Subject: Driven base for outdoor robots, 200 a year

Hello,

We supply machine builders who put cameras, sprayers and computers on outdoor robots. They need a ready-made four-wheel differential drive chassis, steered by running its two sides at different speeds. We expect to sell 200 a year as a mid-priced product.

It must carry 50 kg, and builders must be able to move their equipment along it without drilling. It has to pass an 800 mm gate, so please stay within 780 mm wide and 1,200 mm long, with the mounting face no higher than 350 mm. Two people lift it into a van, so we ask for 55 kg with its battery.

It works in rain and mud on asphalt, gravel and grass. Fully loaded it should reach 1 m/s on the level, turn on the spot, climb 10 degree paths all day and take 25 degree ramps for half a minute. We need 75 mm clear under everything when it stands loaded. With a 25 mm stone under one wheel, all four should stay on the ground, and the equipment should be spared hard shocks.

The system is 24 V with 400 W of rated drive power, and should run for three hours on a charge in mixed work. The battery must come out in the field without tools. Equipment needs 5, 12 and 24 V and a CAN connection, both weatherproof.

An emergency stop on the outside must cut the drives and halt the loaded robot within 0.5 m on the level, while the control electronics stay alive.

The maker is a sheet-metal and machining shop. There is no money for moulds or press tools.

Regards,
Purchasing, mobile platforms

**Design reasoning**

## What the ground asks of each wheel

The robot is estimated at 55.2 kg without brakes. To leave room for those, the loads use 62 + 50 = 112 kg. That is 112 × 9.81 / 4 = 275 N a wheel. With tyres of 133 mm radius and 3% rolling drag:

- 10 degrees, continuous: 6.3 + 1.1 = 7.4 N m a wheel.
- 25 degrees, short: 15.4 + 1.0 = 16.4 N m.
- Turning on the spot on asphalt: about 18 N m, an estimate to be tested.
- Sideways skid, with friction taken high at 0.93: about 255 N at the ground, or 34 N m about the wheel's centre.

## Main choices

| Question | Taken | Rejected | Why |
|---|---|---|---|
| Wheel mounting | Two arms and springs at each wheel | Wheels fixed to the frame | A 25 mm stone lifts a wheel off a stiff frame. With equal springs each wheel moves only 25 / 4 = 6.3 mm |
| Motor place | In the frame, with a jointed shaft | On the wheel carrier | The gearmotor is 145 mm long. From the outer pivots, 262 mm off centre, it would reach 30 mm into the frame and swing there. It would also add 1.5 kg to each unsprung wheel |
| Gear ratio | 50:1 | 30:1 | 30:1 peaks at 26 × 30 / 50 = 15.6 N m, too little for the ramp or the turn |
| Body | Frame that carries everything, with a lift-off shell | One welded body | The motor drivers and their wiring lie beyond the hatch, behind the ribs, and could hardly be fitted through it |

## Four drives across a 294 mm frame

Rated power of 400 W means 100 W a wheel. Each motor gives 0.24 N m at 4,000 rpm. Through 50:1 at 80% that is 9.6 N m (rated 9.5) at 80 rpm, or 1.11 m/s. At the driver's limit of 18 A the wheel gets 26 N m. That covers the 18 N m estimated for the turn with 8 N m to spare, though high friction would use up nearly all of it.

Two gearmotors lie end to end across the frame with 4 mm between them, which sets its 294 mm width. A telescopic shaft with two universal joints, rated 40 N m, runs from each to its wheel. Its angle is 21 degrees standing and about 28 at full droop.

The wheel has its own double-row bearing, so the gearbox carries none of the wheel's load. The skid puts about 1.5 kN on a row, against a static rating of 12.9 kN. The hub's key presses with 26 / 0.008 / (9 × 2) = 181 MPa, in both directions, so the hub is C45 steel and not aluminium.

## Springs that keep four tyres down

The arms are 103 mm between pivots. Two 90 N/mm springs act 24.5 mm from the inner pivot and give 180 × (24.5 / 103)² = 10 N/mm at the wheel. The wheel can drop 8 mm and rise 42 mm from the empty stance. Payload takes 490 / 4 / 10 = 12 mm. The springs' free length of 72.6 mm fits the robot's weight. At 73 mm it would stand 0.4 × 180 × (24.5 / 103)² / (24.5 / 103) / 10 = 1.7 mm higher when empty, and the 6.3 mm of drop left would barely do for the stone.

At the bump stop the two springs push 2 × 90 × 12.6 = 2,268 N. That is about 540 N at the wheel, 2.2 times its sprung weight in a robot of 112 kg. The spring line stands 37 mm outside the frame side, so each tower puts 2,268 × 0.037 = 84 N m into it. The side is therefore 4 mm S355, with a welded ledge behind each tower. The stress in plate and welds, and their fatigue life, must still be worked out. The ledges also carry the equipment trays.

## Payload, battery and water

Two 800 mm slotted rails take M4 slot nuts anywhere along them. They stand above the frame sides, so payload weight passes through the deck straight into those plates. Their top is at 300 mm, 2 mm above the hatch knobs.

A mean draw of 300 W for three hours needs 900 Wh. A 24 V, 40 Ah pack holds 960 Wh. It lies low between the axles under a hatch with four hand knobs, and a strap with wing nuts holds it.

Floor, sides, bulkheads and deck form a drained box, with sponge tape round its top. The wheel arches lie outside it.

## Pieces and how they are made

At 200 a year without tooling money, flat blanks, straight bends and machined bar suit the shop.

| Pieces | Material | Process | What it asks of the shape |
|---|---|---|---|
| Shell sheets | 1.5 mm 5052-H32 | Laser, brake, TIG weld, powder | Flat facets, bend radius equal to thickness; hatch bosses of 6061-T6, to be welded in |
| Frame sides | 4 mm S355 | Laser, weld | Tabs that locate in the floor |
| Floor, ribs, bulkheads, towers, ledges | 2 to 4 mm S235 | Laser, brake for the towers, weld | Nuts pressed in while plates are flat |
| Equipment trays | 1.5 mm 5052-H32 | Laser, brake | Pressed standoffs and nuts |
| Battery strap | DC01, zinc plated | Laser | No bends |
| Hatch | 5 mm 5052-H32 | Laser, powder | No bends |
| Rails | 6063-T6 | Sawn from stock extrusion | Constant section |
| Arms | 6 mm 6061-T6 | Laser, then milled grooves | Flat plate |
| Pivot blocks, motor mounts, carriers | 6061-T6 | Milled | Few set-ups |
| Hubs; axles | C45; 42CrMo4 | Turned, milled; hub broached | Keyed seats |
| Bumpers | S235 tube, 21 × 1.5 mm | Sawn, notched, welded | One tube size |

Bought: gearmotors with encoders, drive shafts, dampers, bearings, wheels, battery, motor drivers, relays, switches, sockets and fasteners.

## Stop circuit and leads

Four motors at 18 A draw 72 A, under the 80 A fuse. The stop button drops the drivers' relay and two brake relays that short the motors. The logic has its own fused branch and stays on.

Motors are fixed in the frame, so no lead crosses a moving joint. The frame's own leads pass the ribs through grommets. Two sealed sockets under the nose give the payload its power and data. Lamp and payload leads are clipped under the deck and unplug through the hatch.

## Building it and getting back in

1. Press in the nuts, then weld and coat frame, shell and bumpers.
2. Fit gearmotors, shafts, carriers, arms and dampers to the open frame.
3. Add trays, boards, wiring and switch panel.
4. Lower the shell, plug in its leads and screw it down.
5. Add bumpers, wheels, battery and hatch.

Both boards and all fuses can be reached through the hatch. The motor drivers lie beyond it, so replacing one means taking off the front bumper and the shell.

## Check against the request

- **200 a year, no moulds or press tools:** met. **Mid price:** not costed; parts and labour must be priced before release.
- **Width 780 mm:** met as drawn, 705 mm with the arms level, their widest position. That leaves 75 mm for the wider frame that the brakes need.
- **Length 1,200 mm:** met, 1,086 mm over the bumpers.
- **Mounting face 350 mm:** met, 300 mm standing empty and 308 mm at full droop.
- **55 kg with battery:** missed. The estimate is 55.2 kg, to be weighed, and the brakes and the wider frame come on top. This is the price of a steel frame. Shell and equipment trays are aluminium sheet, as steel would add 6.4 kg. The shell costs more for it and gives three times as far under a push, but the payload's weight goes straight into the frame sides. The fullest tray sags about 0.5 mm, with 10 mm free beneath it. Before release frame and bumpers must give up whatever is still missing with the brakes fitted and the frame widened for them; both have to be worked out for weight and stiffness, and the springs matched to the new weight.
- **50 kg payload, movable without drilling:** rails provided; strength to be tested.
- **1 m/s:** met, 1.11 m/s at rated torque.
- **10 degrees all day:** continuous torque suffices, 7.4 of 9.5 N m; heat in the closed frame is to be tested. Steady climbing draws 4 × 7.2 × 7.4 / 9.5 = 22 A, so a pack lasts about 1.8 hours and must then be changed.
- **25 degrees for half a minute; turning on the spot:** torque suffices for the ramp, 16.4 of 26 N m. The turn is estimated at 18 N m, but with the skid's friction of 0.93, of which 0.71 acts along the wheel, it takes 0.93 × 275 × 0.71 × 0.133 + 1.1 = 25 N m. That is too close to call: it must be tried on dry asphalt, and a higher gear ratio chosen if it stalls. Both exceed the continuous rating, so motor heating is to be tested.
- **75 mm clearance loaded:** met, 86 mm under the screw heads of the lower arms.
- **25 mm stone:** 8 mm of droop allows about 33 mm with even weight on the wheels. Uneven weight lowers that; to be tested empty.
- **Shocks:** the springs bottom at about 2.2 g; to be tested.
- **24 V, 400 W:** met. **Three hours:** 960 / 300 = 3.2 h without the brakes. Three hours leave 960 / 3 − 300 = 20 W to hold all four open; to be tested. The 300 W is assumed: if mixed work or the brakes draw more, the pack must grow.
- **Battery out without tools:** met, as long as the equipment on the rails leaves the hatch free.
- **5, 12 and 24 V and CAN:** met; all three supplies share one return contact, 7 A in total. Both sockets are sealed types; how weatherproof they are is to be tested.
- **Rain and mud:** to be tested.
- **Stop within 0.5 m:** estimated at 0.4 m, to be tested. Logic staying alive: met.

There is no holding brake. With the power off, the loaded robot creeps down an 8 degree slope at up to an estimated 0.1 m/s, so it must be chocked. Before release each gearmotor must get a spring-applied brake that closes whenever the drives lose power, and holds the loaded robot on the 25 degree ramp. The 4 mm between the motors leave no room for it, so the frame must grow wider, within the 780 mm. The brake's length has to be settled first, and the width of frame, shell and bumpers worked out from it. None of these changes is in the model yet: it still has the 294 mm frame and the bumpers at their present weight, and it lacks the brakes.

design.py (build123d, millimetres) builds the pieces and their assembly, and ends with product, the parts list, where each made piece names the folder of its shop programs. Its other words: bodies: what moves as one, the first standing still; joins: how the copies of a body hold; joints: a tree, each at 0 in the pose drawn; stops: copies that meet at the end of a range; loops: pins that close a linkage; rolls: how it runs on the floor; springs: their two ends; cables: drawn only; order: each copy with the way it comes from, and how far; show: about six seconds of the product at work; along: threaded on before the wire is fixed; carries: the load of its use; yearly: how many are made in a year; spec: the ratings, loads, sizes and flows of such a product; drives: what moves each axis; tools: tool points with their payload. Part 1 of 3:

FILE: design.py
"""Four-wheel skid-steer robot chassis: double wishbones, four gearmotors in the frame, telescopic drive shafts, welded sheet shell.
+x is the robot's right, +y its front."""
from math import acos, atan2, cos, degrees, hypot, radians, sin, sqrt, tan

from build123d import *


BASE, HANGING = (Align.CENTER, Align.CENTER, Align.MIN), (Align.CENTER, Align.CENTER, Align.MAX)
BOTH = (1, -1)
CLEAR = {3: 3.4, 4: 4.5, 5: 5.5, 6: 6.6}  # clearance holes, ISO 273 medium
LOOSE = {3: 4, 4: 5.3, 5: 6.5}  # where a screw meets a weldment
PITCH = {3: 0.5, 4: 0.7, 5: 0.8, 6: 1, 8: 1.25}
CLINCH = {4: (5.4, 7.9, 2), 5: (6.4, 8.7, 2), 6: (8.7, 11, 4)}  # self-clinching nuts: shank, body, height
STANDOFF_D, STANDOFF_L = 4.2, 8
SINK_D = 11.2  # countersink for ISO 10642 M5

# Shell
SKIN = 1.5
DECK_Z, SILL_Z = 280, 120
DECK_X, SIDE_X, BULGE_X = 154, 212, 272
SHOULDER_ANGLE = 30
BULGE_ROOT_Y, BULGE_Y = 167, 80
ARCH_W, ARCH_TOP_Z, ARCH_R = 128, 226, 36
NOSE_Y, NOSE_X, NOSE_LOW_X, NOSE_LOW_Z = 506, 188, 161, 222
CORNER_Y, CORNER_LOW_Z, CHIN_ANGLE = 455, 224, 32
FRONT_Y, FRONT_X, CHEEK_Y = 452, 200, 385
TAIL_Y, TAIL_KNEE_Z, TAIL_FOOT_Y = -452, 170, -437
REAR_Y, REAR_X, REAR_TOP_X, REAR_TOP_Z, REAR_SHOULDER_Z = -431, 150, 112, 244, 210
RECESS_FLARE, RECESS_TOP_X = 20, 123
REAR_SCREWS = [(0, 238), *[(side * 112, z) for side in BOTH for z in (237, 185, 132)]]
LAMP_X, LAMP_Z, LAMP_THREAD, LAMP_DEPTH = 142, 249, 20, 18
PAYLOAD_X, PAYLOAD_Y, PAYLOAD_DEPTH = 40, 479, 14  # the payload's power and data sockets, sheltered under the nose
SILL_W, SILL_L, SILL_SCREW_X, SILL_SCREW_Y = 22, 150, 259, 55

# Hatch and payload rails
HATCH_W, HATCH_L, HATCH_T = 250, 348, 5
OPENING_W, OPENING_L, OPENING_R = 226, 308, 12
GASKET_T, GASKET_FITTED = 3, 2
KNOB_X, KNOB_Y, KNOB_STUD_L = 115, 162, 12
BOSS_D, BOSS_HEAD_D, BOSS_L, BOSS_THREAD_L, BOSS_DRILL_L, WELD_PLAY = 10, 12, 15, 9, 12, 0.3  # blind bosses for the knobs
RAIL, RAIL_L, RAIL_X, RAIL_MID_Y = 20, 800, 141, 15
RAIL_SLOT = [(3, 10), (3, 8.4), (4.5, 8.4), (4.5, 5.9), (2.4, 3.7)]  # half of a slot 6 for M4 slot nuts: across, from the axis
RAIL_CORE_D, RAIL_HOLE_D, RAIL_HOLE_AT, RAIL_R = 4.2, 3, 7.2, 1
RAIL_SCREW_Y = (-360, -120, 120, 360)

# Switch panel
PANEL_W, PANEL_H, PANEL_Z, PANEL_GAP = 210, 56, 203, 1.5
PANEL_SCREW_X, PANEL_SCREW_Z, AERIAL_X, AERIAL_HOLE = 99, 22, 86, 5
AERIAL_L = 31  # the radio's aerials stand a quarter wave out of their grommets
STOP_X, METER_X, SOCKET_X, ROCKER_X = -62, -9, 37, 66
STOP_THREAD, SOCKET_THREAD, METER_BODY, ROCKER_BODY, PANEL_PLAY = 19, 16, (58, 28), (22, 30), 0.5
STOP_DEPTH, METER_DEPTH, SOCKET_DEPTH, ROCKER_DEPTH = 32, 14, 20, 28

# Bumpers
TUBE_D, TUBE_WALL, SADDLE_TRIM, VENT_D = 21, 1.5, 5.5, 4
BAR_Z, POST_L, TOP_BAR_L, TIP_L, TIP_SWEEP = 148, 60, 85, 63, 30
FOOT_W, FOOT_H, FOOT_T, FOOT_SCREW_Z = 27, 52, 3, 20
# distance of the wall and of the bar from the robot's middle; knee, post and stay from the centre line
REAR_BUMPER = {"wall": -REAR_Y, "bar": 504, "knee": 138, "post": 103, "stay": 84}
FRONT_BUMPER = {"wall": FRONT_Y, "bar": 561, "knee": 124, "post": 82, "stay": 98}

# Frame
SIDE_T, PLATE, FLOOR_T, FRAME_X = 4, 3, 2, 147
SHIM_T = 2  # the shell's play on the frame, filled at the front by shims of 1 to 3
FRAME_TOP_Z, FRAME_IN_X = DECK_Z - SKIN, FRAME_X - SIDE_T
FRAME_REAR_Y, FRAME_FRONT_Y = REAR_Y + SKIN, FRONT_Y - SKIN - SHIM_T
RIB_Y, TAB_L, TAB_PLAY, SIDE_TAB_Y, RIB_TAB_X = 185, 30, 0.4, (-150, 0, 150), (-80, 80)
WINDOW_R, WING_Y, DRAIN_D, DRAIN_X, DRAIN_Y = 12, 205, 5, 125, (-400, -100, 400)
SEAL_W, SEAL_H, SEAL_PROUD = 3, 10, 1.2  # sponge tape round the frame's top; the deck presses its edge down
HARNESS_PITCH, HARNESS_Z, HARNESS_HOLE = 59, 240, 30
HARNESS_X = 2 * HARNESS_PITCH
CLIP_BAND, CLIP_SCREW_Z, CLIP_BORES = 1.5, 220, {1: 11, -1: 14}  # P-clips for the power leads on the right and the signal leads on the left
LOOM_X, LOOM_Z, LOOM_W, LOOM_H, LOOM_CLIP_Y = -128, FRAME_TOP_Z - 4, 20, 8, (20, 250, 410)  # the shell's own leads, and their notches in the frame
LOOM = {"data": (LOOM_X - 4.7, 4.5), "power": (LOOM_X + 0.5, 5), "lamps": (LOOM_X + 5, 3)}  # x and diameter

# Suspension
WHEELBASE, TYRE_R = 625, 133
ARM_L, ARM_T, DROOP, PIVOT_Z = 103, 6, 14, 30
MOUNT_T, MOUNT_PIVOT = 6, 15
PIVOT_X = FRAME_X + MOUNT_PIVOT
OUTER_X = PIVOT_X + ARM_L * cos(radians(DROOP))
MOTOR_Z = TYRE_R + ARM_L * sin(radians(DROOP))
BLOCK_H, BLOCK_W, BLOCK_L, BLOCK_SCREWS = 15, 14.8, 40, (16, 33)
GROOVE_W, GROOVE_DEPTH, TONGUE_W, TONGUE_H, TONGUE_LEAD = 9, 1.5, 8.96, 1.4, 0.3  # a tongue on each block stands in a closed groove of its arm
PIN_D, PIN_FREE, PIN_THREAD_L = 8, 16, 11  # ISO 7379 shoulder screws, M6
PIN_SUNK, ROOT_SUNK = 4, 9  # the shoulder stands in a reamed seat, which takes the bending off the thread; deeper where the springs load it
BUSH_D, BUSH_OVER, BUSH_FLANGE, END_PLAY = 10, 0.04, 1, 0.1
WIDE_LUG, NARROW_LUG = 28, 15.5  # half widths between a pair of pivot blocks
ARM_Y, WAIST_Y, WAIST_END, FORK_START, CROTCH = 46, 31, 43, 63, 72
ARM_SLOT_W, ARM_SLOT_FROM, ARM_SLOT_TO, CROSSBAR_FROM, CROSSBAR_TO, ARM_R = 20, 20, 52, 36, 60, 3
MOUNT_Y, MOUNT_SCREW_Y, MOUNT_SCREW_Z = 46, 38, 16
LUG_Z = PIVOT_Z + BLOCK_H / 2
TAP_DEPTH, TAP_DRILL_DEPTH, BREAK, LUG_LEAD = 13, 16, 0.4, 1  # depths below the seat

# Coil-over dampers, two a wheel
DAMPER_L, DAMPER_STROKE, DAMPER_SAG, DAMPER_AT, DAMPER_TOP_X = 120, 10, 2, 24.5, 184  # from where the empty robot stands, it closes by the stroke and opens by the sag
SPRING_D, SPRING_WIRE, SPRING_TURNS, SPRING_SEAT, SPRING_L = 22, 5, 7.5, 25, 70
EYE_D, EYE_W, BALL_D, BALL_W, BALL_COLLAR_D = 21, 8, 15, 16, 12  # ball eyes, which take up the weldment's errors
BLOCK_FACE_Y = WIDE_LUG + END_PLAY + BUSH_FLANGE + BLOCK_W
DAMPER_Y = BLOCK_FACE_Y + BALL_W / 2
DAMPER_FOOT = Vector(PIVOT_X + DAMPER_AT * cos(radians(DROOP)), 0, MOTOR_Z - PIVOT_Z - DAMPER_AT * sin(radians(DROOP)))
DAMPER_TOP = Vector(DAMPER_TOP_X, 0, DAMPER_FOOT.Z + sqrt(DAMPER_L**2 - (DAMPER_TOP_X - DAMPER_FOOT.X) ** 2))
TOWER_EAR_R, TOWER_KNEE, TOWER_DROP, TOWER_FLANGE, TOWER_HOLE_D = 9, 20, 42, 16, 8.4
TOWER_BAR_D, TOWER_BAR_L, BAR_THREAD_L, BAR_DRILL_L = 14, 2 * (BLOCK_FACE_Y - PLATE), 15, 19

# Gearmotor and drive shaft
MOTOR_D, GEARBOX_L, CAN_L, ENCODER_L, ENCODER_D = 60, 45, 82, 18, 44
SPIGOT_D, MOTOR_PCD, SHAFT_D, SHAFT_L, MOTOR_PLUG_R = 30, 45, 14, 23, 28
KEY, KEY_L, KEY_DEPTH, KEYSEAT, KEYWAY_DEPTH = 5, 14, 3, 4.97, 2.3  # DIN 6885 for shafts of 14 and 16, its seat P9
YOKE_D, YOKE_L, YOKE_THROAT, YOKE_GAP, EAR_W, TRUNNION_D = 32, 28, 13, 19, 13, 7
SET_SCREW_AT, SET_SCREW_L = (YOKE_L + YOKE_THROAT) / 2, 6
INNER_CROSS = Vector(FRAME_X + MOUNT_T + 1 + YOKE_L, 0, MOTOR_Z)
SPLINE_AF, SPLINE_FROM, SLEEVE_END = 14, 20, 44

# Carrier, axle and hub: distances outward from the outer pivots
BEARING_BORE, BEARING_D, BEARING_W, BEARING_AT = 20, 47, 20.6, 15  # 3204-2RS: a laden sideways skid, 34 N m, puts 1.5 kN on a row; C0 is 12.9 kN
BEARING_SEAT, BEARING_HOUSING, KEY_HOLE_D = 20.01, 46.98, 5  # m5 and N7
BEARING_END = BEARING_AT + BEARING_W
CARRIER_BODY_END, CARRIER_END, CARRIER_BOSS_D, POCKET_D = 10, 41, 55, 41
CLIP_GROOVE_D, CLIP_GROOVE_W, CLIP_T = 49.5, 1.85, 1.75  # DIN 472 for a 47 mm bore
COLLAR_D, COLLAR_AT, HUB_BORE, AXLE_START, AXLE_END, THREAD_RELIEF_D, THREAD_RELIEF_L = 26, 12, 16, -4, 71, 6.2, 2.5
OUTER_CROSS = Vector(OUTER_X + COLLAR_AT - YOKE_L, 0, TYRE_R)
SHAFT_SPAN = (OUTER_CROSS - INNER_CROSS).length
INNER_KEY_AT, OUTER_KEY_AT, KEY_HOLE_AT = 4, 44.5, COLLAR_AT - YOKE_L + SET_SCREW_AT

# Wheel: 4.10/3.50-4 on a split rim
WHEEL_AT, RIM_T, RIM_BORE = 46, 1.5, 30.4
BEAD_SEAT, RIM_LIP, LIP_R = (51, 25), (62.5, 32), 7  # radius and distance from the wheel's middle
HUB_D, HUB_PILOT_D, HUB_NOSE_END, HUB_END = 86, 30, 42, 54
AXLE_WASHER = (8.4, 21, 4)  # DIN 7349
WHEEL_PCD, PULLER_PCD, VALVE_R, VALVE_NOTCH = 70, 36, 41, 11
VALVE_D, VALVE_L, VALVE_CAP_AT = 7.7, 29, 21  # Schrader valve, thread 8V1
TREAD_PITCHES, WALL_RIBS, WALL_RIB_R = 30, (68, 96, 100), 0.7
WHEEL_TURNS = (0, 155, 20, -25)

# Battery, boards and switchgear
BATTERY, BATTERY_Y, HANDLE_Y = (180, 160, 130), 65, 50
PAD_T, STRAP_PAD_T, TRAY_PLAY, TRAY_LIP = 3, 8, 2, 20
BATTERY_AT = Vector(0, BATTERY_Y, SILL_Z + SKIN + PAD_T)
PLUG_AT, PLUG_H = Vector(72, BATTERY_Y - BATTERY[1] / 2 - 7, 222), 14
STRAP_W, STRAP_L, PILLAR_X, PILLAR_L, PILLAR_THREAD_L = 40, 220, 100, 140, 12
STRAP_Z = SILL_Z + PILLAR_L
TRAY_Y, SERVICE_Y = 290, -103  # the end trays lie over the motors; the service tray, with both boards and all fuses, under the hatch
TRAY_Z, TRAY_L, TRAY_FLANGE, TRAY_SCREW_Y, TRAY_HOLE, LEDGE_W = 200, 140, 20, 62, 50, 26
LEDGE_X = FRAME_IN_X - LEDGE_W / 2
TRAY_TOP_Z, BOARD_Z = TRAY_Z + SKIN, TRAY_Z + STANDOFF_L
BOARD_W, BOARD_L, BOARD_T, BOARD_HOLE_D, BOARD_HOLE_IN = 70, 100, 1.6, 3.2, 4
CONTROLLER_X, POWER_X, FUSE_X, BUS_X, BLOCK_SCREW_Y, STUD_H = -74, 0, 59, 97, 32, 20
DRIVER_W, DRIVER_L, DRIVER_H, DRIVER_X, DRIVER_Y, TERMINAL_X, TERMINAL_H = 90, 70, 32, 78, 258, 38, 14
MAIN_RELAY, DRIVE_RELAY, RELAY_SIZE, RELAY_H, RELAY_FOOT, TAB_H = (55, -325), (105, -325), 32, 30, 24, 6
BRAKE_SIZE, BRAKE_X, BRAKE_FOOT, BRAKE_ROW = (50, 34), -70, 31, 8
BRAKE_TABS = {"make": 18, "break": 6, "common": -6, "coil": -18}
RECEIVER, RECEIVER_AT = (26, 46, 14), Vector(-75, -330, TRAY_TOP_Z)
# plugs on the two boards: x, y and turn
CONTROLLER_PORTS = {"encoder 2": (29, 34, 90), "encoder 3": (29, 19.5, 90), "front driver": (29, 0, 90), "encoder 1": (29, -19.5, 90), "encoder 4": (29, -34, 90),
                    "rear driver": (12, -44, 0), "supply": (-12, -44, 0), "receiver": (-29, -33, 90), "payload": (-29, -12.75, 90), "display": (-29, 18, 90)}
POWER_PORTS = {"supply": (28, 0, 90), "rocker": (28, -14, 90), "charge": (28, -28, 270), "stop": (-10, -44, 0), "meter": (0, -44, 0), "main coil": (10, -44, 0), "drive coil": (20, -44, 0),
               "rear brake": (-20, -44, 0), "controller": (-29, -30, 90), "payload": (-28, 8, 90), "front brake": (-18, 44, 0), "lamps": (-6, 44, 0)}


# ---------------------------------------------------------------- sheet work


def normal_of(facet):
    points = [Vector(p) for p in facet]
    return sum((a.cross(b) for a, b in zip(points, points[1:] + points[:1])), Vector()).normalized()


def edges_of(facet):
    return [(Vector(a), Vector(b)) for a, b in zip(facet, facet[1:] + facet[:1])]


def fold_angle(edge, facet, other):
    """How far the skin turns at this edge if the other facet has it too: positive over a ridge, negative in a valley."""
    if any((edge[0] - b).length + (edge[1] - a).length < 1e-3 for a, b in edges_of(other)):
        n, m = normal_of(facet), normal_of(other)
        return atan2(n.cross(m).dot((edge[1] - edge[0]).normalized()), n.dot(m))


def flat_of(facet, bent_to, under, thickness, radius):
    """Corners of a facet's flat part: it stops short of its bends, and butts beneath the facets that lap over it."""
    lines = []
    for edge in edges_of(facet):
        bends = [a for other in bent_to if (a := fold_angle(edge, facet, other))]
        laps = [a for other in under if (a := fold_angle(edge, facet, other))]
        back = sum((radius + thickness * (a > 0)) * tan(abs(a) / 2) for a in bends) + sum(thickness * sin(a) + 0.02 for a in laps if a > 0)
        along = (edge[1] - edge[0]).normalized()
        inward = normal_of(facet).cross(along)
        lines.append((edge[0] + inward * back, along, inward))
    return [p + u * ((q - p).dot(m) / u.dot(m)) for (p, u, _), (q, _, m) in zip(lines[-1:] + lines, lines)]


def folded(facets, under=(), thickness=SKIN):
    """One sheet, bent at a radius of its thickness. Each facet lists its outer corners, anticlockwise as seen from outside."""
    flats = [flat_of(f, [g for g in facets if g is not f], under, thickness, thickness) for f in facets]
    with BuildPart() as sheet:
        for k, (facet, flat) in enumerate(zip(facets, flats)):
            n = normal_of(facet)
            extrude(Face(Wire.make_polygon(flat)), amount=thickness, dir=-n)
            for edge, (a, b) in zip(edges_of(facet), edges_of(flat)):
                for other, other_flat in zip(facets[:k], flats):
                    if angle := fold_angle(edge, facet, other):
                        along = (b - a).normalized()
                        d, c = next(e for e, whole in zip(edges_of(other_flat), edges_of(other)) if fold_angle(whole, other, facet))
                        a, b = a + along * max((c - a).dot(along), 0), b + along * min((d - b).dot(along), 0)
                        centre = a - n * 2 * thickness if angle > 0 else a + n * thickness
                        revolve(Face(Wire.make_polygon([a, b, b - n * thickness, a - n * thickness])), Axis(centre, along * angle), degrees(abs(angle)))
    return sheet.part


def left(facet):
    return [(-x, y, z) for x, y, z in reversed(facet)]


def across(half):
    """A facet that spans the robot, from its right half."""
    return half + left(half)


def on_shoulder(x, y):
    return (x, y, DECK_Z - (x - DECK_X) * tan(radians(SHOULDER_ANGLE)))


def on_chin(x, y):
    rise = tan(radians(CHIN_ANGLE))
    flare = (CORNER_LOW_Z + rise * (NOSE_Y - CORNER_Y) - NOSE_LOW_Z) / (SIDE_X - NOSE_LOW_X)
    return (x, y, NOSE_LOW_Z - rise * (NOSE_Y - y) + flare * (x - NOSE_LOW_X))


def on_sill(x, y):
    return (x, y, SILL_Z)


# The shell's facets; those of the sides are the right-hand ones.
SIDE_PLAN = [(SIDE_X, TAIL_Y), (SIDE_X, -BULGE_ROOT_Y), (BULGE_X, -BULGE_Y), (BULGE_X, BULGE_Y), (SIDE_X, BULGE_ROOT_Y), (SIDE_X, CORNER_Y), (NOSE_X, NOSE_Y)]
EAVE = [on_shoulder(*p) for p in SIDE_PLAN]
DECK_REAR, DECK_FRONT = on_shoulder(DECK_X, TAIL_Y), on_shoulder(DECK_X, NOSE_Y)
TAIL_KNEE, TAIL_FOOT = (SIDE_X, TAIL_Y, TAIL_KNEE_Z), on_sill(SIDE_X, TAIL_FOOT_Y)
CHIN = [on_chin(*p) for p in [(NOSE_LOW_X, NOSE_Y), (NOSE_X, NOSE_Y), (SIDE_X, CORNER_Y), (SIDE_X, CHEEK_Y), (FRONT_X, FRONT_Y), (NOSE_LOW_X, FRONT_Y)]]
DECK = [across([DECK_REAR, DECK_FRONT]), [DECK_REAR, *EAVE, DECK_FRONT], left([DECK_REAR, *EAVE, DECK_FRONT])]
SKIRT = [[EAVE[0], TAIL_KNEE, TAIL_FOOT, on_sill(*SIDE_PLAN[1]), EAVE[1]],
         *[[EAVE[k], on_sill(*SIDE_PLAN[k]), on_sill(*SIDE_PLAN[k + 1]), EAVE[k + 1]] for k in (1, 2, 3)],
         [EAVE[4], on_sill(*SIDE_PLAN[4]), on_sill(SIDE_X, CHEEK_Y), CHIN[3], CHIN[2], EAVE[5]],
         [EAVE[5], CHIN[2], CHIN[1], EAVE[6]]]
SKIRTS = SKIRT + [left(f) for f in SKIRT]
NOSE = [across([DECK_FRONT, EAVE[6], CHIN[1], CHIN[0]]), across([CHIN[0], CHIN[5]])]
CHEEK = [CHIN[4], CHIN[3], on_sill(SIDE_X, CHEEK_Y), on_sill(FRONT_X, FRONT_Y)]
FRONT_WALL = [across([CHIN[5], CHIN[4], on_sill(FRONT_X, FRONT_Y)]), CHEEK, left(CHEEK)]
REAR_EDGE = [on_sill(REAR_X, REAR_Y), (REAR_X, REAR_Y, REAR_SHOULDER_Z), (REAR_TOP_X, REAR_Y, REAR_TOP_Z)]
MOUTH_X, MOUTH_TOP_Z = REAR_X + RECESS_FLARE, REAR_TOP_Z + RECESS_FLARE
MOUTH = [on_sill(REAR_X + RECESS_FLARE * (TAIL_FOOT_Y - REAR_Y) / (TAIL_Y - REAR_Y), TAIL_FOOT_Y), (MOUTH_X, TAIL_Y, TAIL_KNEE_Z),
         (MOUTH_X, TAIL_Y, MOUTH_TOP_Z - (MOUTH_X - RECESS_TOP_X) * (REAR_TOP_Z - REAR_SHOULDER_Z) / (REAR_X - REAR_TOP_X)), (RECESS_TOP_X, TAIL_Y, MOUTH_TOP_Z)]
TAIL_TAB = [MOUTH[1], MOUTH[0], TAIL_FOOT, TAIL_KNEE]
TAIL = [across([MOUTH[3], MOUTH[2], MOUTH[1], TAIL_KNEE, EAVE[0], DECK_REAR]), TAIL_TAB, left(TAIL_TAB)]
RECESS_SIDES = [[REAR_EDGE[1], MOUTH[2], MOUTH[3], REAR_EDGE[2]], [REAR_EDGE[0], MOUTH[0], MOUTH[1], MOUTH[2], REAR_EDGE[1]]]
RECESS = [across([REAR_EDGE[2], MOUTH[3]]), *RECESS_SIDES, *[left(f) for f in RECESS_SIDES]]
CHIN_PLANE = Plane(CHIN[0], x_dir=Vector(CHIN[1]) - Vector(CHIN[0]), z_dir=normal_of(CHIN))

KNOBS = [(sx * KNOB_X, sy * KNOB_Y) for sx in BOTH for sy in BOTH]
RAIL_SCREWS = [(side * RAIL_X, y) for side in BOTH for y in RAIL_SCREW_Y]
SILL_SCREWS = [(side * SILL_SCREW_X, end * SILL_SCREW_Y) for side in BOTH for end in BOTH]
PANEL_SCREWS = [(sx * PANEL_SCREW_X, PANEL_Z + sz * PANEL_SCREW_Z) for sx in BOTH for sz in BOTH]
LEDGES = [(side * LEDGE_X, y) for side in BOTH for y in (TRAY_Y, -TRAY_Y, SERVICE_Y)]
LEDGE_HOLES = [(0, k * TRAY_SCREW_Y) for k in BOTH]
TRAY_SCREWS = [(x, y + along) for x, y in LEDGES for _, along in LEDGE_HOLES]
MOUNT_SCREWS = [(sy * MOUNT_SCREW_Y, sz * MOUNT_SCREW_Z) for sy in BOTH for sz in BOTH]
MOTOR_SCREWS = [(sx * MOTOR_PCD / sqrt(8), sy * MOTOR_PCD / sqrt(8)) for sx in BOTH for sy in BOTH]
WHEEL_BOLTS = [(sx * WHEEL_PCD / sqrt(8), sy * WHEEL_PCD / sqrt(8)) for sx in BOTH for sy in BOTH]
PULLER_HOLES = [(PULLER_PCD / 2 * cos(radians(a)), PULLER_PCD / 2 * sin(radians(a))) for a in (90, 210, 330)]
AXLES_Y = (-WHEELBASE / 2, WHEELBASE / 2)
PILLARS = [(side * PILLAR_X, BATTERY_Y) for side in BOTH]
HARNESS_HOLES = [k * HARNESS_PITCH for k in range(-2, 3)]
PAYLOAD_PLANES = [Plane((side * PAYLOAD_X, *on_chin(NOSE_LOW_X, PAYLOAD_Y)[1:]), x_dir=(1, 0, 0), z_dir=normal_of(NOSE[1])) for side in BOTH]


def foot_screws(bumper):
    return [(side * bumper["stay"], BAR_Z + k * FOOT_SCREW_Z) for side in BOTH for k in BOTH]


def corner_holes(width, length, x=0, y=0):
    return [(x + sx * (width / 2 - BOARD_HOLE_IN), y + sy * (length / 2 - BOARD_HOLE_IN)) for sx in BOTH for sy in BOTH]


# on the front, the rear and the service tray
TRAY_STANDOFFS = [*[corner_holes(DRIVER_W, DRIVER_L, DRIVER_X, end * DRIVER_Y) for end in BOTH], [p for x in (CONTROLLER_X, POWER_X) for p in corner_holes(BOARD_W, BOARD_L, x, SERVICE_Y)]]
TRAY_NUTS = [[(BRAKE_X + side * BRAKE_FOOT, DRIVER_Y) for side in BOTH],
             [(BRAKE_X + side * BRAKE_FOOT, -DRIVER_Y) for side in BOTH] + [(x, y - RELAY_FOOT) for x, y in (MAIN_RELAY, DRIVE_RELAY)],
             [(x, SERVICE_Y + end * BLOCK_SCREW_Y) for x in (FUSE_X, BUS_X) for end in BOTH]]
STANDOFFS, GEAR_SCREWS = sum(TRAY_STANDOFFS, []), sum(TRAY_NUTS, [])


def circles(diameter, places, plane=Plane.XY):
    with BuildSketch(plane) as sketch:
        with Locations(*places):
            Circle(diameter / 2)
    return sketch.sketch


def outline(points, plane=Plane.XY):
    with BuildSketch(plane) as sketch:
        with BuildLine():
            Polyline(*points, close=True)
        make_face()
    return sketch.sketch


def turned(*steps, bore=0):
    """Half section of a round piece along z; each step is a diameter and where it lies."""
    return outline([(bore / 2, steps[0][1]), *[(d / 2, z) for d, z in steps], (bore / 2, steps[-1][1])], Plane.XZ)


def drilled_end(d, start, depth):
    """The tap drill's hole beyond a blind thread, with its point."""
    return [(d, -start), (d, -depth), (0.01, -depth - d / 2 / tan(radians(59)))]


def slots(width, holes, plane=Plane.XY):
    """One slot along x round each pair of holes."""
    with BuildSketch(plane) as sketch:
        for (x0, y), (x1, _) in zip(holes[::2], holes[1::2]):
            with Locations(((x0 + x1) / 2, y)):
                SlotCenterToCenter(abs(x1 - x0), width)
    return sketch.sketch


def hexagon(flats, z):
    with BuildSketch(Plane.XY.offset(z)) as sketch:
        RegularPolygon(flats / 2, 6, major_radius=False)
    return sketch.sketch


# ---------------------------------------------------------------- shell


def make_deck():
    with BuildPart() as deck:
        add(folded(DECK))
        with BuildSketch(Plane.XY.offset(DECK_Z)):
            RectangleRounded(OPENING_W, OPENING_L, OPENING_R)
            add(circles(BOSS_D + WELD_PLAY, KNOBS))
            add(circles(CLEAR[4], RAIL_SCREWS))
        extrude(amount=-SKIN, mode=Mode.SUBTRACT)
    return deck.part


def make_right_skirt():
    with BuildPart() as skirt:
        add(folded(SKIRT, under=DECK))
        with BuildSketch(Plane.YZ.offset(SIDE_X)):
            with Locations(*[(y, SILL_Z) for y in AXLES_Y]):
                RectangleRounded(ARCH_W, 2 * (ARCH_TOP_Z - SILL_Z), ARCH_R)
        extrude(amount=-SKIN, mode=Mode.SUBTRACT)
    return skirt.part


def make_left_skirt():
    with BuildPart() as skirt:
        add(make_right_skirt())
        mirror(about=Plane.YZ, mode=Mode.REPLACE)
    return skirt.part


def make_nose():
    with BuildPart() as nose:
        add(folded(NOSE, under=DECK + SKIRTS))
        lamps = circles(LAMP_THREAD + PANEL_PLAY, [(side * LAMP_X, LAMP_Z) for side in BOTH], Plane.XZ.offset(-NOSE_Y))
        extrude(lamps, amount=SKIN, mode=Mode.SUBTRACT)
        with BuildSketch(*PAYLOAD_PLANES):
            Circle((SOCKET_THREAD + PANEL_PLAY) / 2)
        extrude(amount=-SKIN, mode=Mode.SUBTRACT)
    return nose.part


def make_chin():
    corners = [CHIN_PLANE.to_local_coords(p) for p in flat_of(CHIN, [], SKIRT + NOSE, SKIN, SKIN)]
    with BuildPart() as chin:
        extrude(outline([(p.X, p.Y) for p in corners]), amount=SKIN, dir=(0, 0, -1))
    return chin.part


def make_front_wall():
    with BuildPart() as wall:
        add(folded(FRONT_WALL, under=SKIRTS))
        extrude(circles(LOOSE[5], foot_screws(FRONT_BUMPER), Plane.XZ.offset(-FRONT_Y)), amount=SKIN, mode=Mode.SUBTRACT)
    return wall.part


def make_tail_frame():
    with BuildPart() as frame:
        add(folded(TAIL, under=DECK + SKIRTS))
    return frame.part


def make_recess():
    with BuildPart() as recess:
        add(folded(RECESS, under=TAIL))
    return recess.part


def make_rear_wall():
    with BuildPart() as wall:
        with BuildSketch(Plane.XZ.offset(-REAR_Y)):
            add(outline([(x, z) for x, _, z in across(REAR_EDGE)]))
            with Locations((0, SILL_Z)):
                Rectangle(PANEL_W + 2 * PANEL_GAP, 2 * (PANEL_Z + PANEL_H / 2 + PANEL_GAP - SILL_Z), mode=Mode.SUBTRACT)
            add(circles(LOOSE[3], REAR_SCREWS), mode=Mode.SUBTRACT)
        extrude(amount=-SKIN)
    return wall.part


def make_sill():
    """Welded into the foot of a bulge; the floor is screwed to it."""
    with BuildPart() as sill:
        with BuildSketch():
            with Locations((BULGE_X - SKIN - SILL_W / 2 - SILL_SCREW_X, 0)):
                Rectangle(SILL_W, SILL_L)
            add(circles(CLINCH[5][0], [(0, end * SILL_SCREW_Y) for end in BOTH]), mode=Mode.SUBTRACT)
        extrude(amount=SKIN)
    return sill.part


def make_hatch():
    with BuildPart() as hatch:
        with BuildSketch():
            RectangleRounded(HATCH_W, HATCH_L, 3)
            add(circles(LOOSE[5], KNOBS), mode=Mode.SUBTRACT)
        extrude(amount=HATCH_T)
    return hatch.part


def make_hatch_gasket():
    with BuildPart() as gasket:
        with BuildSketch():
            RectangleRounded(HATCH_W - 1, HATCH_L - 1, 3)
            RectangleRounded(OPENING_W, OPENING_L, OPENING_R, mode=Mode.SUBTRACT)
            add(circles(BOSS_HEAD_D + WELD_PLAY, KNOBS), mode=Mode.SUBTRACT)
        extrude(amount=-GASKET_T)
    return gasket.part


def boss_steps():
    return [(BOSS_D - 1, -BOSS_L), (BOSS_D, 0.5 - BOSS_L), (BOSS_D, -GASKET_FITTED), (BOSS_HEAD_D, -GASKET_FITTED), (BOSS_HEAD_D, 0)]


def make_hatch_boss():
    """Seal-welded into the deck. The hatch lands on its head, which sets the gasket's squeeze, and its blind thread lets no water in."""
    with BuildPart() as boss:
        revolve(turned(*boss_steps()), Axis.Z)
        revolve(turned((5, 0), (5, -BOSS_THREAD_L), *drilled_end(4.2, BOSS_THREAD_L, BOSS_DRILL_L)), Axis.Z, mode=Mode.SUBTRACT)
    return boss.part


def rail_section():
    with BuildSketch() as section:
        RectangleRounded(RAIL, RAIL, RAIL_R)
        with PolarLocations(0, 4):
            add(outline(RAIL_SLOT + [(-x, y) for x, y in reversed(RAIL_SLOT)]), mode=Mode.SUBTRACT)
        with GridLocations(2 * RAIL_HOLE_AT, 2 * RAIL_HOLE_AT, 2, 2):
            Circle(RAIL_HOLE_D / 2, mode=Mode.SUBTRACT)
        Circle(RAIL_CORE_D / 2, mode=Mode.SUBTRACT)
    return section.sketch


def make_rail():
    with BuildPart() as rail:
        extrude(rail_section(), amount=RAIL_L / 2, both=True)
    return rail.part


def make_switch_panel():
    with BuildPart() as panel:
        with BuildSketch():
            RectangleRounded(PANEL_W, PANEL_H, 1)
            add(circles(CLEAR[4], [(x, z - PANEL_Z) for x, z in PANEL_SCREWS]), mode=Mode.SUBTRACT)
            add(circles(AERIAL_HOLE, [(side * AERIAL_X, 0) for side in BOTH]), mode=Mode.SUBTRACT)
            for x, thread in ((STOP_X, STOP_THREAD), (SOCKET_X, SOCKET_THREAD)):
                add(circles(thread + PANEL_PLAY, [(x, 0)]), mode=Mode.SUBTRACT)
            for x, (width, height) in ((METER_X, METER_BODY), (ROCKER_X, ROCKER_BODY)):
                with Locations((x, 0)):
                    Rectangle(width + PANEL_PLAY, height + PANEL_PLAY, mode=Mode.SUBTRACT)
        extrude(amount=-SKIN)
    return panel.part


def make_rear_plate():
    """Closes the rear wall under the switch panel; the bumper's screws hold it."""
    height = PANEL_Z - PANEL_H / 2 - PANEL_PLAY - SILL_Z
    with BuildPart() as plate:
        with BuildSketch():
            with Locations((0, height / 2)):
                RectangleRounded(PANEL_W, height, 1)
            add(circles(CLEAR[5], [(x, z - SILL_Z) for x, z in foot_screws(REAR_BUMPER)]), mode=Mode.SUBTRACT)
        extrude(amount=-SKIN)
    return plate.part


# ---------------------------------------------------------------- bumpers


def tube(start, end, start_mitre=0, end_mitre=0):
    """Along x; a mitre leaves the +y side longer."""
    with BuildPart() as length:
        with BuildSketch(Plane.YZ.offset(start - TUBE_D)):
            Circle(TUBE_D / 2)
            Circle(TUBE_D / 2 - TUBE_WALL, mode=Mode.SUBTRACT)
        extrude(amount=end - start + 2 * TUBE_D)
        split(bisect_by=Plane((start, 0, 0), z_dir=(1, tan(radians(start_mitre)), 0)))
        split(bisect_by=Plane((end, 0, 0), z_dir=(-1, tan(radians(end_mitre)), 0)))
    return length.part


def low_bar(bumper):
    with BuildPart() as bar:
        add(tube(-bumper["knee"], bumper["knee"], TIP_SWEEP / 2, TIP_SWEEP / 2))
        extrude(circles(VENT_D, [(side * bumper["post"], 0) for side in BOTH]), amount=TUBE_D, mode=Mode.SUBTRACT)  # vents under the posts
    return bar.part


def stay_length(bumper):
    return bumper["bar"] - bumper["wall"] - 2 * FOOT_T


def stay(bumper):
    with BuildPart() as strut:
        add(tube(SADDLE_TRIM, stay_length(bumper)))
        Cylinder(TUBE_D / 2, 2 * TUBE_D, mode=Mode.SUBTRACT)
    return strut.part


def make_rear_bar():
    return low_bar(REAR_BUMPER)


def make_front_bar():
    return low_bar(FRONT_BUMPER)


def make_rear_stay():
    return stay(REAR_BUMPER)


def make_front_stay():
    return stay(FRONT_BUMPER)


def make_top_bar():
    return tube(-TOP_BAR_L, 0, end_mitre=TIP_SWEEP / 2)


def make_bar_tip():
    return tube(0, TIP_L, start_mitre=TIP_SWEEP / 2)


def make_post():
    with BuildPart() as post:
        add(tube(SADDLE_TRIM, POST_L - SADDLE_TRIM))
        with Locations((0, 0), (POST_L, 0)):
            Cylinder(TUBE_D / 2, 2 * TUBE_D, mode=Mode.SUBTRACT)
    return post.part


def make_bumper_foot(thickness=FOOT_T):
    """Also the packer behind each foot."""
    with BuildPart() as foot:
        with BuildSketch():
            RectangleRounded(FOOT_W, FOOT_H, 1.5)
            add(circles(LOOSE[5], [(0, k * FOOT_SCREW_Z) for k in BOTH]), mode=Mode.SUBTRACT)
            Circle(VENT_D / 2, mode=Mode.SUBTRACT)  # vent of the stay
        extrude(amount=thickness)
    return foot.part


def make_wall_shim():
    """Slid up between the front wall and the frame."""
    return make_bumper_foot(SHIM_T)


# ---------------------------------------------------------------- frame


def make_floor():
    wing = [(SIDE_X, -WING_Y), *SIDE_PLAN[1:5], (SIDE_X, WING_Y)]
    half = [(FRAME_X, FRAME_REAR_Y), (FRAME_X, wing[0][1]), *wing, (FRAME_X, wing[-1][1]), (FRAME_X, FRAME_FRONT_Y)]
    with BuildPart() as floor:
        with BuildSketch():
            add(outline(half + [(-x, y) for x, y in reversed(half)]))
            with Locations(*[(side * (FRAME_X - SIDE_T / 2), y) for side in BOTH for y in SIDE_TAB_Y]):
                Rectangle(SIDE_T + TAB_PLAY, TAB_L + TAB_PLAY, mode=Mode.SUBTRACT)
            with Locations(*[(x, end * RIB_Y) for x in RIB_TAB_X for end in BOTH]):
                Rectangle(TAB_L + TAB_PLAY, PLATE + TAB_PLAY, mode=Mode.SUBTRACT)
            add(circles(LOOSE[5], SILL_SCREWS), mode=Mode.SUBTRACT)
            add(circles(5, PILLARS), mode=Mode.SUBTRACT)
            add(circles(DRAIN_D, [(side * DRAIN_X, y) for side in BOTH for y in DRAIN_Y]), mode=Mode.SUBTRACT)
            with Locations(*[(side * 200, 0) for side in BOTH]):  # the wings lie outside the closed box, and shed their mud
                RectangleRounded(80, 80, WINDOW_R, mode=Mode.SUBTRACT)
            with GridLocations(360, 250, 2, 2):
                RectangleRounded(40, 130, WINDOW_R, mode=Mode.SUBTRACT)
        extrude(amount=-FLOOR_T)
    return floor.part


def upright(start, end, tabs=()):
    """A frame plate from the floor to the deck, with its tabs in the floor."""
    with BuildSketch() as plate:
        with Locations((start, SILL_Z)):
            Rectangle(end - start, FRAME_TOP_Z - SILL_Z, align=(Align.MIN, Align.MIN))
        for at in tabs:
            with Locations((at, SILL_Z)):
                Rectangle(TAB_L, 2 * (FLOOR_T - TAB_PLAY))
    return plate.sketch


def loom_notch():
    """Open upward, so that the shell lays its leads in and lifts them out."""
    with BuildSketch() as notch:
        with Locations((LOOM_X, FRAME_TOP_Z)):
            RectangleRounded(LOOM_W, 2 * LOOM_H, 3)
    return notch.sketch


def make_frame_side():
    """With the floor, the bulkheads and the deck it closes the bays against the wheel wells."""
    with BuildPart() as side:
        with BuildSketch():
            add(upright(FRAME_REAR_Y + SIDE_T, FRAME_FRONT_Y - PLATE, SIDE_TAB_Y))
            with Locations(*[(y, FRAME_TOP_Z) for y in RAIL_SCREW_Y]):
                RectangleRounded(14, 10, 2, mode=Mode.SUBTRACT)  # room for the rails' screws
            add(circles(MOTOR_D + 1, [(y, MOTOR_Z) for y in AXLES_Y]), mode=Mode.SUBTRACT)
            add(circles(CLINCH[6][0], [(axle + y, MOTOR_Z + z) for axle in AXLES_Y for y, z in MOUNT_SCREWS]), mode=Mode.SUBTRACT)
            add(circles(4, [(BATTERY_Y, CLIP_SCREW_Z)]), mode=Mode.SUBTRACT)
        extrude(amount=SIDE_T)
    return side.part


def make_ledge():
    """Carries a tray, and stiffens the frame side behind the damper tower."""
    with BuildPart() as ledge:
        with BuildSketch():
            Rectangle(LEDGE_W, TRAY_L)
            add(circles(4, LEDGE_HOLES), mode=Mode.SUBTRACT)
        extrude(amount=-SIDE_T)
    return ledge.part


def make_rib():
    with BuildPart() as rib:
        with BuildSketch():
            add(upright(-FRAME_IN_X, FRAME_IN_X, RIB_TAB_X))
            with Locations((0, 170)):
                RectangleRounded(240, 72, WINDOW_R, mode=Mode.SUBTRACT)
            add(circles(HARNESS_HOLE, [(x, HARNESS_Z) for x in HARNESS_HOLES]), mode=Mode.SUBTRACT)
            add(loom_notch(), mode=Mode.SUBTRACT)
        extrude(amount=PLATE / 2, both=True)
    return rib.part


def make_rear_bulkhead():
    with BuildPart() as bulkhead:
        with BuildSketch():
            add(upright(-FRAME_X, FRAME_X))
            with Locations((0, PANEL_Z)):
                RectangleRounded(182, 40, 4, mode=Mode.SUBTRACT)
            add(circles(CLINCH[5][0], foot_screws(REAR_BUMPER)), mode=Mode.SUBTRACT)
            add(circles(4, PANEL_SCREWS), mode=Mode.SUBTRACT)
            add(circles(3, REAR_SCREWS), mode=Mode.SUBTRACT)
        extrude(amount=-SIDE_T)
    return bulkhead.part


def make_front_bulkhead():
    with BuildPart() as bulkhead:
        with BuildSketch():
            add(upright(-FRAME_X, FRAME_X))
            add(loom_notch(), mode=Mode.SUBTRACT)
            add(circles(CLINCH[5][0], foot_screws(FRONT_BUMPER)), mode=Mode.SUBTRACT)
        extrude(amount=PLATE)
    return bulkhead.part


def make_damper_tower():
    """A channel welded to the frame side; its origin lies midway between the two upper eyes."""
    back, y, top, low = FRAME_X - DAMPER_TOP_X, BLOCK_FACE_Y, TOWER_EAR_R, -TOWER_DROP
    ear = [(back, y, low), (back, y, top), (top, y, top), (top, y, low)]
    web = [(back, y, top), (back, y, low), (back, -y, low), (back, -y, top)]
    with BuildPart() as tower:
        add(folded([web, ear, [(x, -y, z) for x, y, z in reversed(ear)]], thickness=PLATE))
        with BuildSketch(Plane.XZ) as side_view:
            add(outline([(back, low), (back + TOWER_FLANGE, low), (back + TOWER_FLANGE, -TOWER_KNEE), (0, -top), (0, top), (back, top)]))
            Circle(TOWER_EAR_R)
            Circle(TOWER_HOLE_D / 2, mode=Mode.SUBTRACT)
        extrude(side_view.sketch, amount=y, both=True, mode=Mode.INTERSECT)
    return tower.part


def make_tower_bar():
    """Stands between a tower's ears; the dampers' upper screws clamp ball, ear and bar together."""
    with BuildPart() as end:
        revolve(turned((8, 0), (8, -BAR_THREAD_L), *drilled_end(6.8, BAR_THREAD_L, BAR_DRILL_L)), Axis.Z)
    with BuildPart() as bar:
        Cylinder(TOWER_BAR_D / 2, TOWER_BAR_L)
        chamfer(bar.edges().filter_by(GeomType.CIRCLE), BREAK)
        with Locations(*[turn * Pos(0, 0, TOWER_BAR_L / 2) for turn in (ORIGIN, FLIPPED)]):
            add(end.part, mode=Mode.SUBTRACT)
    return bar.part


def make_battery_tray():
    x, y, relief = BATTERY[0] / 2 + TRAY_PLAY + SKIN, BATTERY[1] / 2 + TRAY_PLAY + SKIN, 6
    bottom = across([(x - relief, y, 0), (x - relief, y - relief, 0), (x, y - relief, 0), (x, relief - y, 0), (x - relief, relief - y, 0), (x - relief, -y, 0)])
    lips = [[tuple(b), tuple(a), tuple(a + (0, 0, TRAY_LIP)), tuple(b + (0, 0, TRAY_LIP))] for a, b in edges_of(bottom) if (b - a).length > 2 * relief]
    with BuildPart() as tray:
        add(folded([bottom, *lips]))
    return tray.part


def make_battery_pad():
    with BuildPart() as pad:
        with BuildSketch():
            RectangleRounded(BATTERY[0] - 4, BATTERY[1] - 4, 5)
        extrude(amount=PAD_T)
    return pad.part


def make_battery_strap():
    """Lies on two pillars, which set the squeeze of its pad."""
    with BuildPart() as strap:
        with BuildSketch():
            RectangleRounded(STRAP_L, STRAP_W, 5)
            add(circles(LOOSE[5], [(x, 0) for x, _ in PILLARS]), mode=Mode.SUBTRACT)
        extrude(amount=PLATE)
    return strap.part


def make_strap_pad():
    with BuildPart() as pad:
        with BuildSketch():
            RectangleRounded(BATTERY[0] - 4, STRAP_W - 2, 5)
        extrude(amount=-STRAP_PAD_T)
    return pad.part


def board_tray(y, standoffs, nuts, lead_hole=None):
    x, near, far = FRAME_IN_X - TRAY_PLAY, y - TRAY_L / 2, y + TRAY_L / 2
    flange = [(x, far, 0), (x, far, TRAY_FLANGE), (x, near, TRAY_FLANGE), (x, near, 0)]
    with BuildPart() as tray:
        add(folded([across([(x, far, 0), (x, near, 0)]), flange, left(flange)]))
        with BuildSketch():
            add(circles(STANDOFF_D, standoffs))
            add(circles(CLINCH[4][0], nuts))
            add(circles(LOOSE[4], [p for p in TRAY_SCREWS if near < p[1] < far]))
            if lead_hole:
                add(circles(TRAY_HOLE, [(0, lead_hole)]))
        extrude(amount=SKIN, mode=Mode.SUBTRACT)
    return tray.part


def make_front_tray():
    return board_tray(TRAY_Y, TRAY_STANDOFFS[0], TRAY_NUTS[0], AXLES_Y[1])

def make_rear_tray():
    return board_tray(-TRAY_Y, TRAY_STANDOFFS[1], TRAY_NUTS[1], AXLES_Y[0])


def make_service_tray():
    return board_tray(SERVICE_Y, TRAY_STANDOFFS[2], TRAY_NUTS[2])


def make_board():
    """The controller and the power board have one outline."""
    with BuildPart() as board:
        with BuildSketch():
            RectangleRounded(BOARD_W, BOARD_L, 3)
            add(circles(BOARD_HOLE_D, corner_holes(BOARD_W, BOARD_L)), mode=Mode.SUBTRACT)
        extrude(amount=BOARD_T)
    return board.part


# ---------------------------------------------------------------- suspension


def block_y(lug):
    return lug + END_PLAY + BUSH_FLANGE + BLOCK_W / 2


WAIST_HOLES, ROOT_HOLES = [[(s, side * block_y(lug)) for side in BOTH for s in BLOCK_SCREWS] for lug in (NARROW_LUG, WIDE_LUG)]
FORK_HOLES = [(ARM_L - s, y) for s, y in ROOT_HOLES]


def arm_outline(half):
    with BuildSketch() as sketch:
        add(outline(half + [(x, -y) for x, y in reversed(half)]))
        fillet(sketch.vertices(), ARM_R)
    return sketch.sketch


def make_upper_arm():
    notch, crotch = NARROW_LUG + 1, WIDE_LUG + 1
    with BuildPart() as arm:
        with BuildSketch():
            add(arm_outline([(11, notch), (0, notch), (0, WAIST_Y), (WAIST_END, WAIST_Y), (FORK_START, ARM_Y), (ARM_L, ARM_Y), (ARM_L, crotch), (CROTCH, crotch)]))
            with Locations(((ARM_SLOT_FROM + ARM_SLOT_TO) / 2, 0)):
                RectangleRounded(ARM_SLOT_TO - ARM_SLOT_FROM, ARM_SLOT_W, ARM_R, mode=Mode.SUBTRACT)
            add(circles(CLEAR[5], FORK_HOLES), mode=Mode.SUBTRACT)
        extrude(amount=ARM_T)
        with Locations(*[(x, y, ARM_T) for x, y in WAIST_HOLES]):
            CounterSinkHole(CLEAR[5] / 2, SINK_D / 2, counter_sink_angle=90)
        extrude(slots(GROOVE_W, WAIST_HOLES + FORK_HOLES), amount=GROOVE_DEPTH, mode=Mode.SUBTRACT)
    return arm.part


def make_lower_arm():
    crotch = WIDE_LUG + 1
    with BuildPart() as arm:
        with BuildSketch():
            add(arm_outline([(CROSSBAR_FROM, crotch), (0, crotch), (0, ARM_Y), (ARM_L, ARM_Y), (ARM_L, crotch), (CROSSBAR_TO, crotch)]))
            add(circles(CLEAR[5], ROOT_HOLES + FORK_HOLES), mode=Mode.SUBTRACT)
        extrude(amount=ARM_T)
        extrude(slots(GROOVE_W, ROOT_HOLES + FORK_HOLES, Plane.XY.offset(ARM_T)), amount=-GROOVE_DEPTH, mode=Mode.SUBTRACT)
    return arm.part


def make_pivot_block():
    """The pivot runs along z; the tongue, on the +y side, places and clocks the block on its arm."""
    screws = [(s, 0) for s in BLOCK_SCREWS]
    with BuildPart() as block:
        with BuildSketch():
            Circle(BLOCK_H / 2)
            Rectangle(BLOCK_L, BLOCK_H, align=(Align.MIN, Align.CENTER))
            Circle(BUSH_D / 2, mode=Mode.SUBTRACT)
        extrude(amount=BLOCK_W / 2, both=True)
        chamfer(block.edges().filter_by(GeomType.CIRCLE).filter_by(lambda e: abs(e.radius - BUSH_D / 2) < 0.01), BREAK)
        extrude(slots(TONGUE_W, screws, Plane.XZ.offset(-BLOCK_H / 2)), amount=-TONGUE_H)
        chamfer(block.faces().sort_by(Axis.Y)[-1].edges(), TONGUE_LEAD)
        extrude(circles(CLEAR[5], screws, Plane.XZ), amount=BLOCK_H, both=True, mode=Mode.SUBTRACT)
    return block.part


def make_damper_block():
    with BuildPart() as block:
        add(make_pivot_block())
        extrude(circles(8, [(DAMPER_AT, 0)]), amount=BLOCK_W, both=True, mode=Mode.SUBTRACT)  # M8 for the damper's lower eye
    return block.part


def pivot_seat(sunk=PIN_SUNK):
    """Seat and M6 thread for a shoulder screw, from z = 0 downward."""
    with BuildPart() as seat:
        revolve(turned((PIN_D + 2 * BREAK, 0), (PIN_D, -BREAK), (PIN_D, -sunk), (6, -sunk), (6, -sunk - TAP_DEPTH), *drilled_end(5, sunk + TAP_DEPTH, sunk + TAP_DRILL_DEPTH)), Axis.Z)
    return seat.part


def lug_outline(half_width, end):
    """A lug of the motor mount, with lead-ins where the arm's bushes slide on."""
    inner, outer = end * (LUG_Z - BLOCK_H), end * LUG_Z
    half = [(half_width - LUG_LEAD, outer), (half_width, outer - end * LUG_LEAD), (half_width, inner)]
    return [(end * x, y) for x, y in half + [(-x, y) for x, y in reversed(half)]]


def make_motor_mount():
    """Takes the gearmotor on its back and both arms on its lugs; z points outward, y up."""
    with BuildPart() as mount:
        with BuildSketch():
            RectangleRounded(2 * MOUNT_Y, 2 * LUG_Z, 4)
            Circle(SPIGOT_D / 2, mode=Mode.SUBTRACT)
            add(circles(CLEAR[6], MOUNT_SCREWS), mode=Mode.SUBTRACT)
        extrude(amount=MOUNT_T)
        chamfer(mount.edges().filter_by(GeomType.CIRCLE).filter_by(lambda e: abs(e.radius - SPIGOT_D / 2) < 0.01), BREAK)
        with Locations(*[(x, y, MOUNT_T) for x, y in MOTOR_SCREWS]):
            CounterSinkHole(CLEAR[5] / 2, SINK_D / 2, counter_sink_angle=90)
        for end, lug, sunk in ((-1, WIDE_LUG, ROOT_SUNK), (1, NARROW_LUG, PIN_SUNK)):
            extrude(outline(lug_outline(lug, end)), amount=MOUNT_PIVOT + BLOCK_H / 2, dir=(0, 0, 1))
            with Locations(*[Location((side * lug, end * PIVOT_Z, MOUNT_PIVOT), (0, side * 90, 0)) for side in BOTH]):
                add(pivot_seat(sunk), mode=Mode.SUBTRACT)
    return mount.part


def make_carrier():
    """Holds the wheel bearing between the arms; z points outward, y up."""
    back, bore = -BLOCK_H / 2, BEARING_HOUSING
    with BuildPart() as carrier:
        with Locations((0, 0, back)):
            Box(2 * WIDE_LUG, 2 * LUG_Z, CARRIER_BODY_END - back, align=BASE)
        chamfer(carrier.edges().filter_by(Axis.Z), LUG_LEAD)
        Cylinder(CARRIER_BOSS_D / 2, CARRIER_END, align=BASE)
        groove_end = BEARING_END + CLIP_GROOVE_W
        revolve(turned((POCKET_D, back), (POCKET_D, BEARING_AT), (bore, BEARING_AT), (bore, BEARING_END),
                       (CLIP_GROOVE_D, BEARING_END), (CLIP_GROOVE_D, groove_end), (bore, groove_end), (bore, CARRIER_END - BREAK), (bore + 2 * BREAK, CARRIER_END)), Axis.Z, mode=Mode.SUBTRACT)
        with Locations(*[Location((side * WIDE_LUG, k * PIVOT_Z, 0), (0, side * 90, 0)) for side in BOTH for k in BOTH]):
            add(pivot_seat(), mode=Mode.SUBTRACT)
        extrude(circles(KEY_HOLE_D, [(0, KEY_HOLE_AT)], Plane.YZ), amount=WIDE_LUG, both=True, mode=Mode.SUBTRACT)  # a hex key reaches the yoke's set screw here
    return carrier.part


def key_at(z, shaft=SHAFT_D):
    """A key's place on a shaft along z: it lies on the +x side."""
    return Plane((shaft / 2 - KEY_DEPTH, 0, z), x_dir=(0, 0, 1), z_dir=(1, 0, 0))


def axle_steps():
    yoke, hub, seat_end, hub_end, c = SHAFT_D - 0.02, HUB_BORE - 0.02, BEARING_END - 0.5, HUB_END - 0.5, 0.5
    return [(yoke - 2 * c, AXLE_START), (yoke, AXLE_START + c), (yoke, COLLAR_AT), (COLLAR_D, COLLAR_AT), (COLLAR_D, BEARING_AT), (BEARING_SEAT, BEARING_AT),
            (BEARING_SEAT, seat_end - c), (BEARING_SEAT - 2 * c, seat_end), (hub, seat_end), (hub, hub_end - c), (hub - 2 * c, hub_end),
            (THREAD_RELIEF_D, hub_end), (THREAD_RELIEF_D, hub_end + THREAD_RELIEF_L), (8, hub_end + THREAD_RELIEF_L), (8, AXLE_END - 1), (6, AXLE_END)]


def make_axle():
    with BuildPart() as axle:
        revolve(turned(*axle_steps()), Axis.Z)
        with BuildSketch(key_at(INNER_KEY_AT), key_at(OUTER_KEY_AT, HUB_BORE)):
            SlotOverall(KEY_L, KEYSEAT)
        extrude(amount=KEY, mode=Mode.SUBTRACT)
    return axle.part


def hub_steps():
    flange, c = WHEEL_AT + RIM_T, 0.5
    return [(COLLAR_D, BEARING_END), (COLLAR_D, HUB_NOSE_END), (HUB_PILOT_D - 2 * c, HUB_NOSE_END), (HUB_PILOT_D, HUB_NOSE_END + c), (HUB_PILOT_D, flange),
            (HUB_D - 2 * c, flange), (HUB_D, flange + c), (HUB_D, HUB_END - c), (HUB_D - 2 * c, HUB_END)]


def make_hub():
    with BuildPart() as hub:
        revolve(turned(*hub_steps(), bore=HUB_BORE), Axis.Z)
        chamfer(hub.edges().filter_by(GeomType.CIRCLE).filter_by(lambda e: abs(e.radius - HUB_BORE / 2) < 0.01), BREAK)
        with BuildSketch():
            Rectangle(HUB_BORE / 2 + KEYWAY_DEPTH, KEY, align=(Align.MIN, Align.CENTER))
        extrude(amount=HUB_END, mode=Mode.SUBTRACT)
        with BuildSketch(Plane.XY.offset(HUB_END)):
            add(circles(CLEAR[6], WHEEL_BOLTS))
            add(circles(5, PULLER_HOLES))  # M5, for jacking the hub off its rim
            with Locations((0, VALVE_R + VALVE_NOTCH / 2)):
                SlotCenterToCenter(VALVE_NOTCH, VALVE_NOTCH, rotation=90)
        extrude(amount=WHEEL_AT + RIM_T - HUB_END, mode=Mode.SUBTRACT)
    return hub.part


# ---------------------------------------------------------------- bought units


def make_tyre():
    """Block tread: a centre row, and on each side an inner row, a scalloped shoulder row and low side lugs; ribs ring both walls."""
    step = 360 / TREAD_PITCHES
    heel, wall, shoulder, crown = (BEAD_SEAT[0], 19), (89, 41.5), (116, 32.5), (TYRE_R - 4, 0)
    # each row: its section (radius, across), its share of a pitch, where in the pitch it starts, and its notches
    rows = [([(126, -5), (TYRE_R - 0.3, -5), (TYRE_R, 0), (TYRE_R - 0.3, 5), (126, 5)], 0.8, 0.1, [])]
    for s in BOTH:
        rows += [([(125, s * 7), (132.4, s * 7), (130, s * 16.5), (122, s * 16.5)], 0.8, 0.6, []),
                 ([(122, s * 18.5), (129.2, s * 18.5), (122.3, s * 30.6), (115.5, s * 27)], 0.74, 0.63, [(s * 30.3, share) for share in (0.24, 0.5)]),
                 ([(113, s * 30), (118, s * 33.6), (106, s * 40.8), (103, s * 37.5)], 0.76, 0.12, [])]
    with BuildPart() as tyre:
        with BuildSketch(Plane.XZ):
            with BuildLine():
                Polyline(heel, BEAD_SEAT)
                RadiusArc(BEAD_SEAT, (BEAD_SEAT[0] + LIP_R, RIM_LIP[1]), LIP_R)
                Line((BEAD_SEAT[0] + LIP_R, RIM_LIP[1]), RIM_LIP)
                ThreePointArc(heel, (88, 36), (111, 29))
                ThreePointArc((111, 29), (120.5, 16), (TYRE_R - 9.5, 0))
                side_wall = ThreePointArc(RIM_LIP, wall, shoulder)
                TangentArc(crown, shoulder, tangent=(0, 1))
                mirror(about=Plane.XZ)
            make_face()
            centre = side_wall.arc_center
            add(circles(2 * WALL_RIB_R, [(r, s * (centre.Y + sqrt(side_wall.radius**2 - (r - centre.X) ** 2))) for r in WALL_RIBS for s in BOTH]))
        revolve(axis=Axis.Z)
        blocks = []
        for section, share, start, notches in rows:
            with BuildPart(mode=Mode.PRIVATE) as block:
                revolve(outline(section, Plane.XZ), Axis.Z, share * step)
                for z, at in notches:
                    with Locations(Rot(0, 0, at * step) * Pos(120, 0, z) * Rot(45, 0, 0)):
                        Box(20, 3.4, 3.4, mode=Mode.SUBTRACT)
            blocks += [Rot(0, 0, (k + start) * step) * block.part for k in range(TREAD_PITCHES)]
        add(blocks)
    return tyre.part


def make_rim_half():
    seat, lip = BEAD_SEAT[0], RIM_LIP[1]
    with BuildPart() as rim:
        with BuildSketch(Plane.XZ):
            with BuildLine():
                FilletPolyline((RIM_BORE / 2, 0), (seat, 0), (seat, lip), RIM_LIP, radius=LIP_R)
                FilletPolyline((RIM_BORE / 2, RIM_T), (seat - RIM_T, RIM_T), (seat - RIM_T, BEAD_SEAT[1] - 1), radius=LIP_R - RIM_T)
                FilletPolyline((seat - RIM_T, BEAD_SEAT[1] - 1), (seat - RIM_T, lip + RIM_T), (RIM_LIP[0], lip + RIM_T), radius=LIP_R + RIM_T)
                Line(RIM_LIP, (RIM_LIP[0], lip + RIM_T))
                Line((RIM_BORE / 2, 0), (RIM_BORE / 2, RIM_T))
            make_face()
        revolve(axis=Axis.Z)
        extrude(circles(CLEAR[6], WHEEL_BOLTS), amount=RIM_T, mode=Mode.SUBTRACT)
        extrude(circles(5, [(0, VALVE_R)]), amount=RIM_T, mode=Mode.SUBTRACT)
    return rim.part


def make_valve():
    with BuildPart() as valve:
        revolve(turned((5, -2 * RIM_T), (5, 0), (VALVE_D, 1), (VALVE_D, VALVE_L)), Axis.Z)
    return valve.part


def make_valve_cap():
    with BuildPart() as cap:
        revolve(turned((9.5, VALVE_CAP_AT), (9.5, VALVE_L + 1), (8, VALVE_L + 2.5)), Axis.Z)
        revolve(turned((VALVE_D, VALVE_CAP_AT), (VALVE_D, VALVE_L)), Axis.Z, mode=Mode.SUBTRACT)
    return cap.part
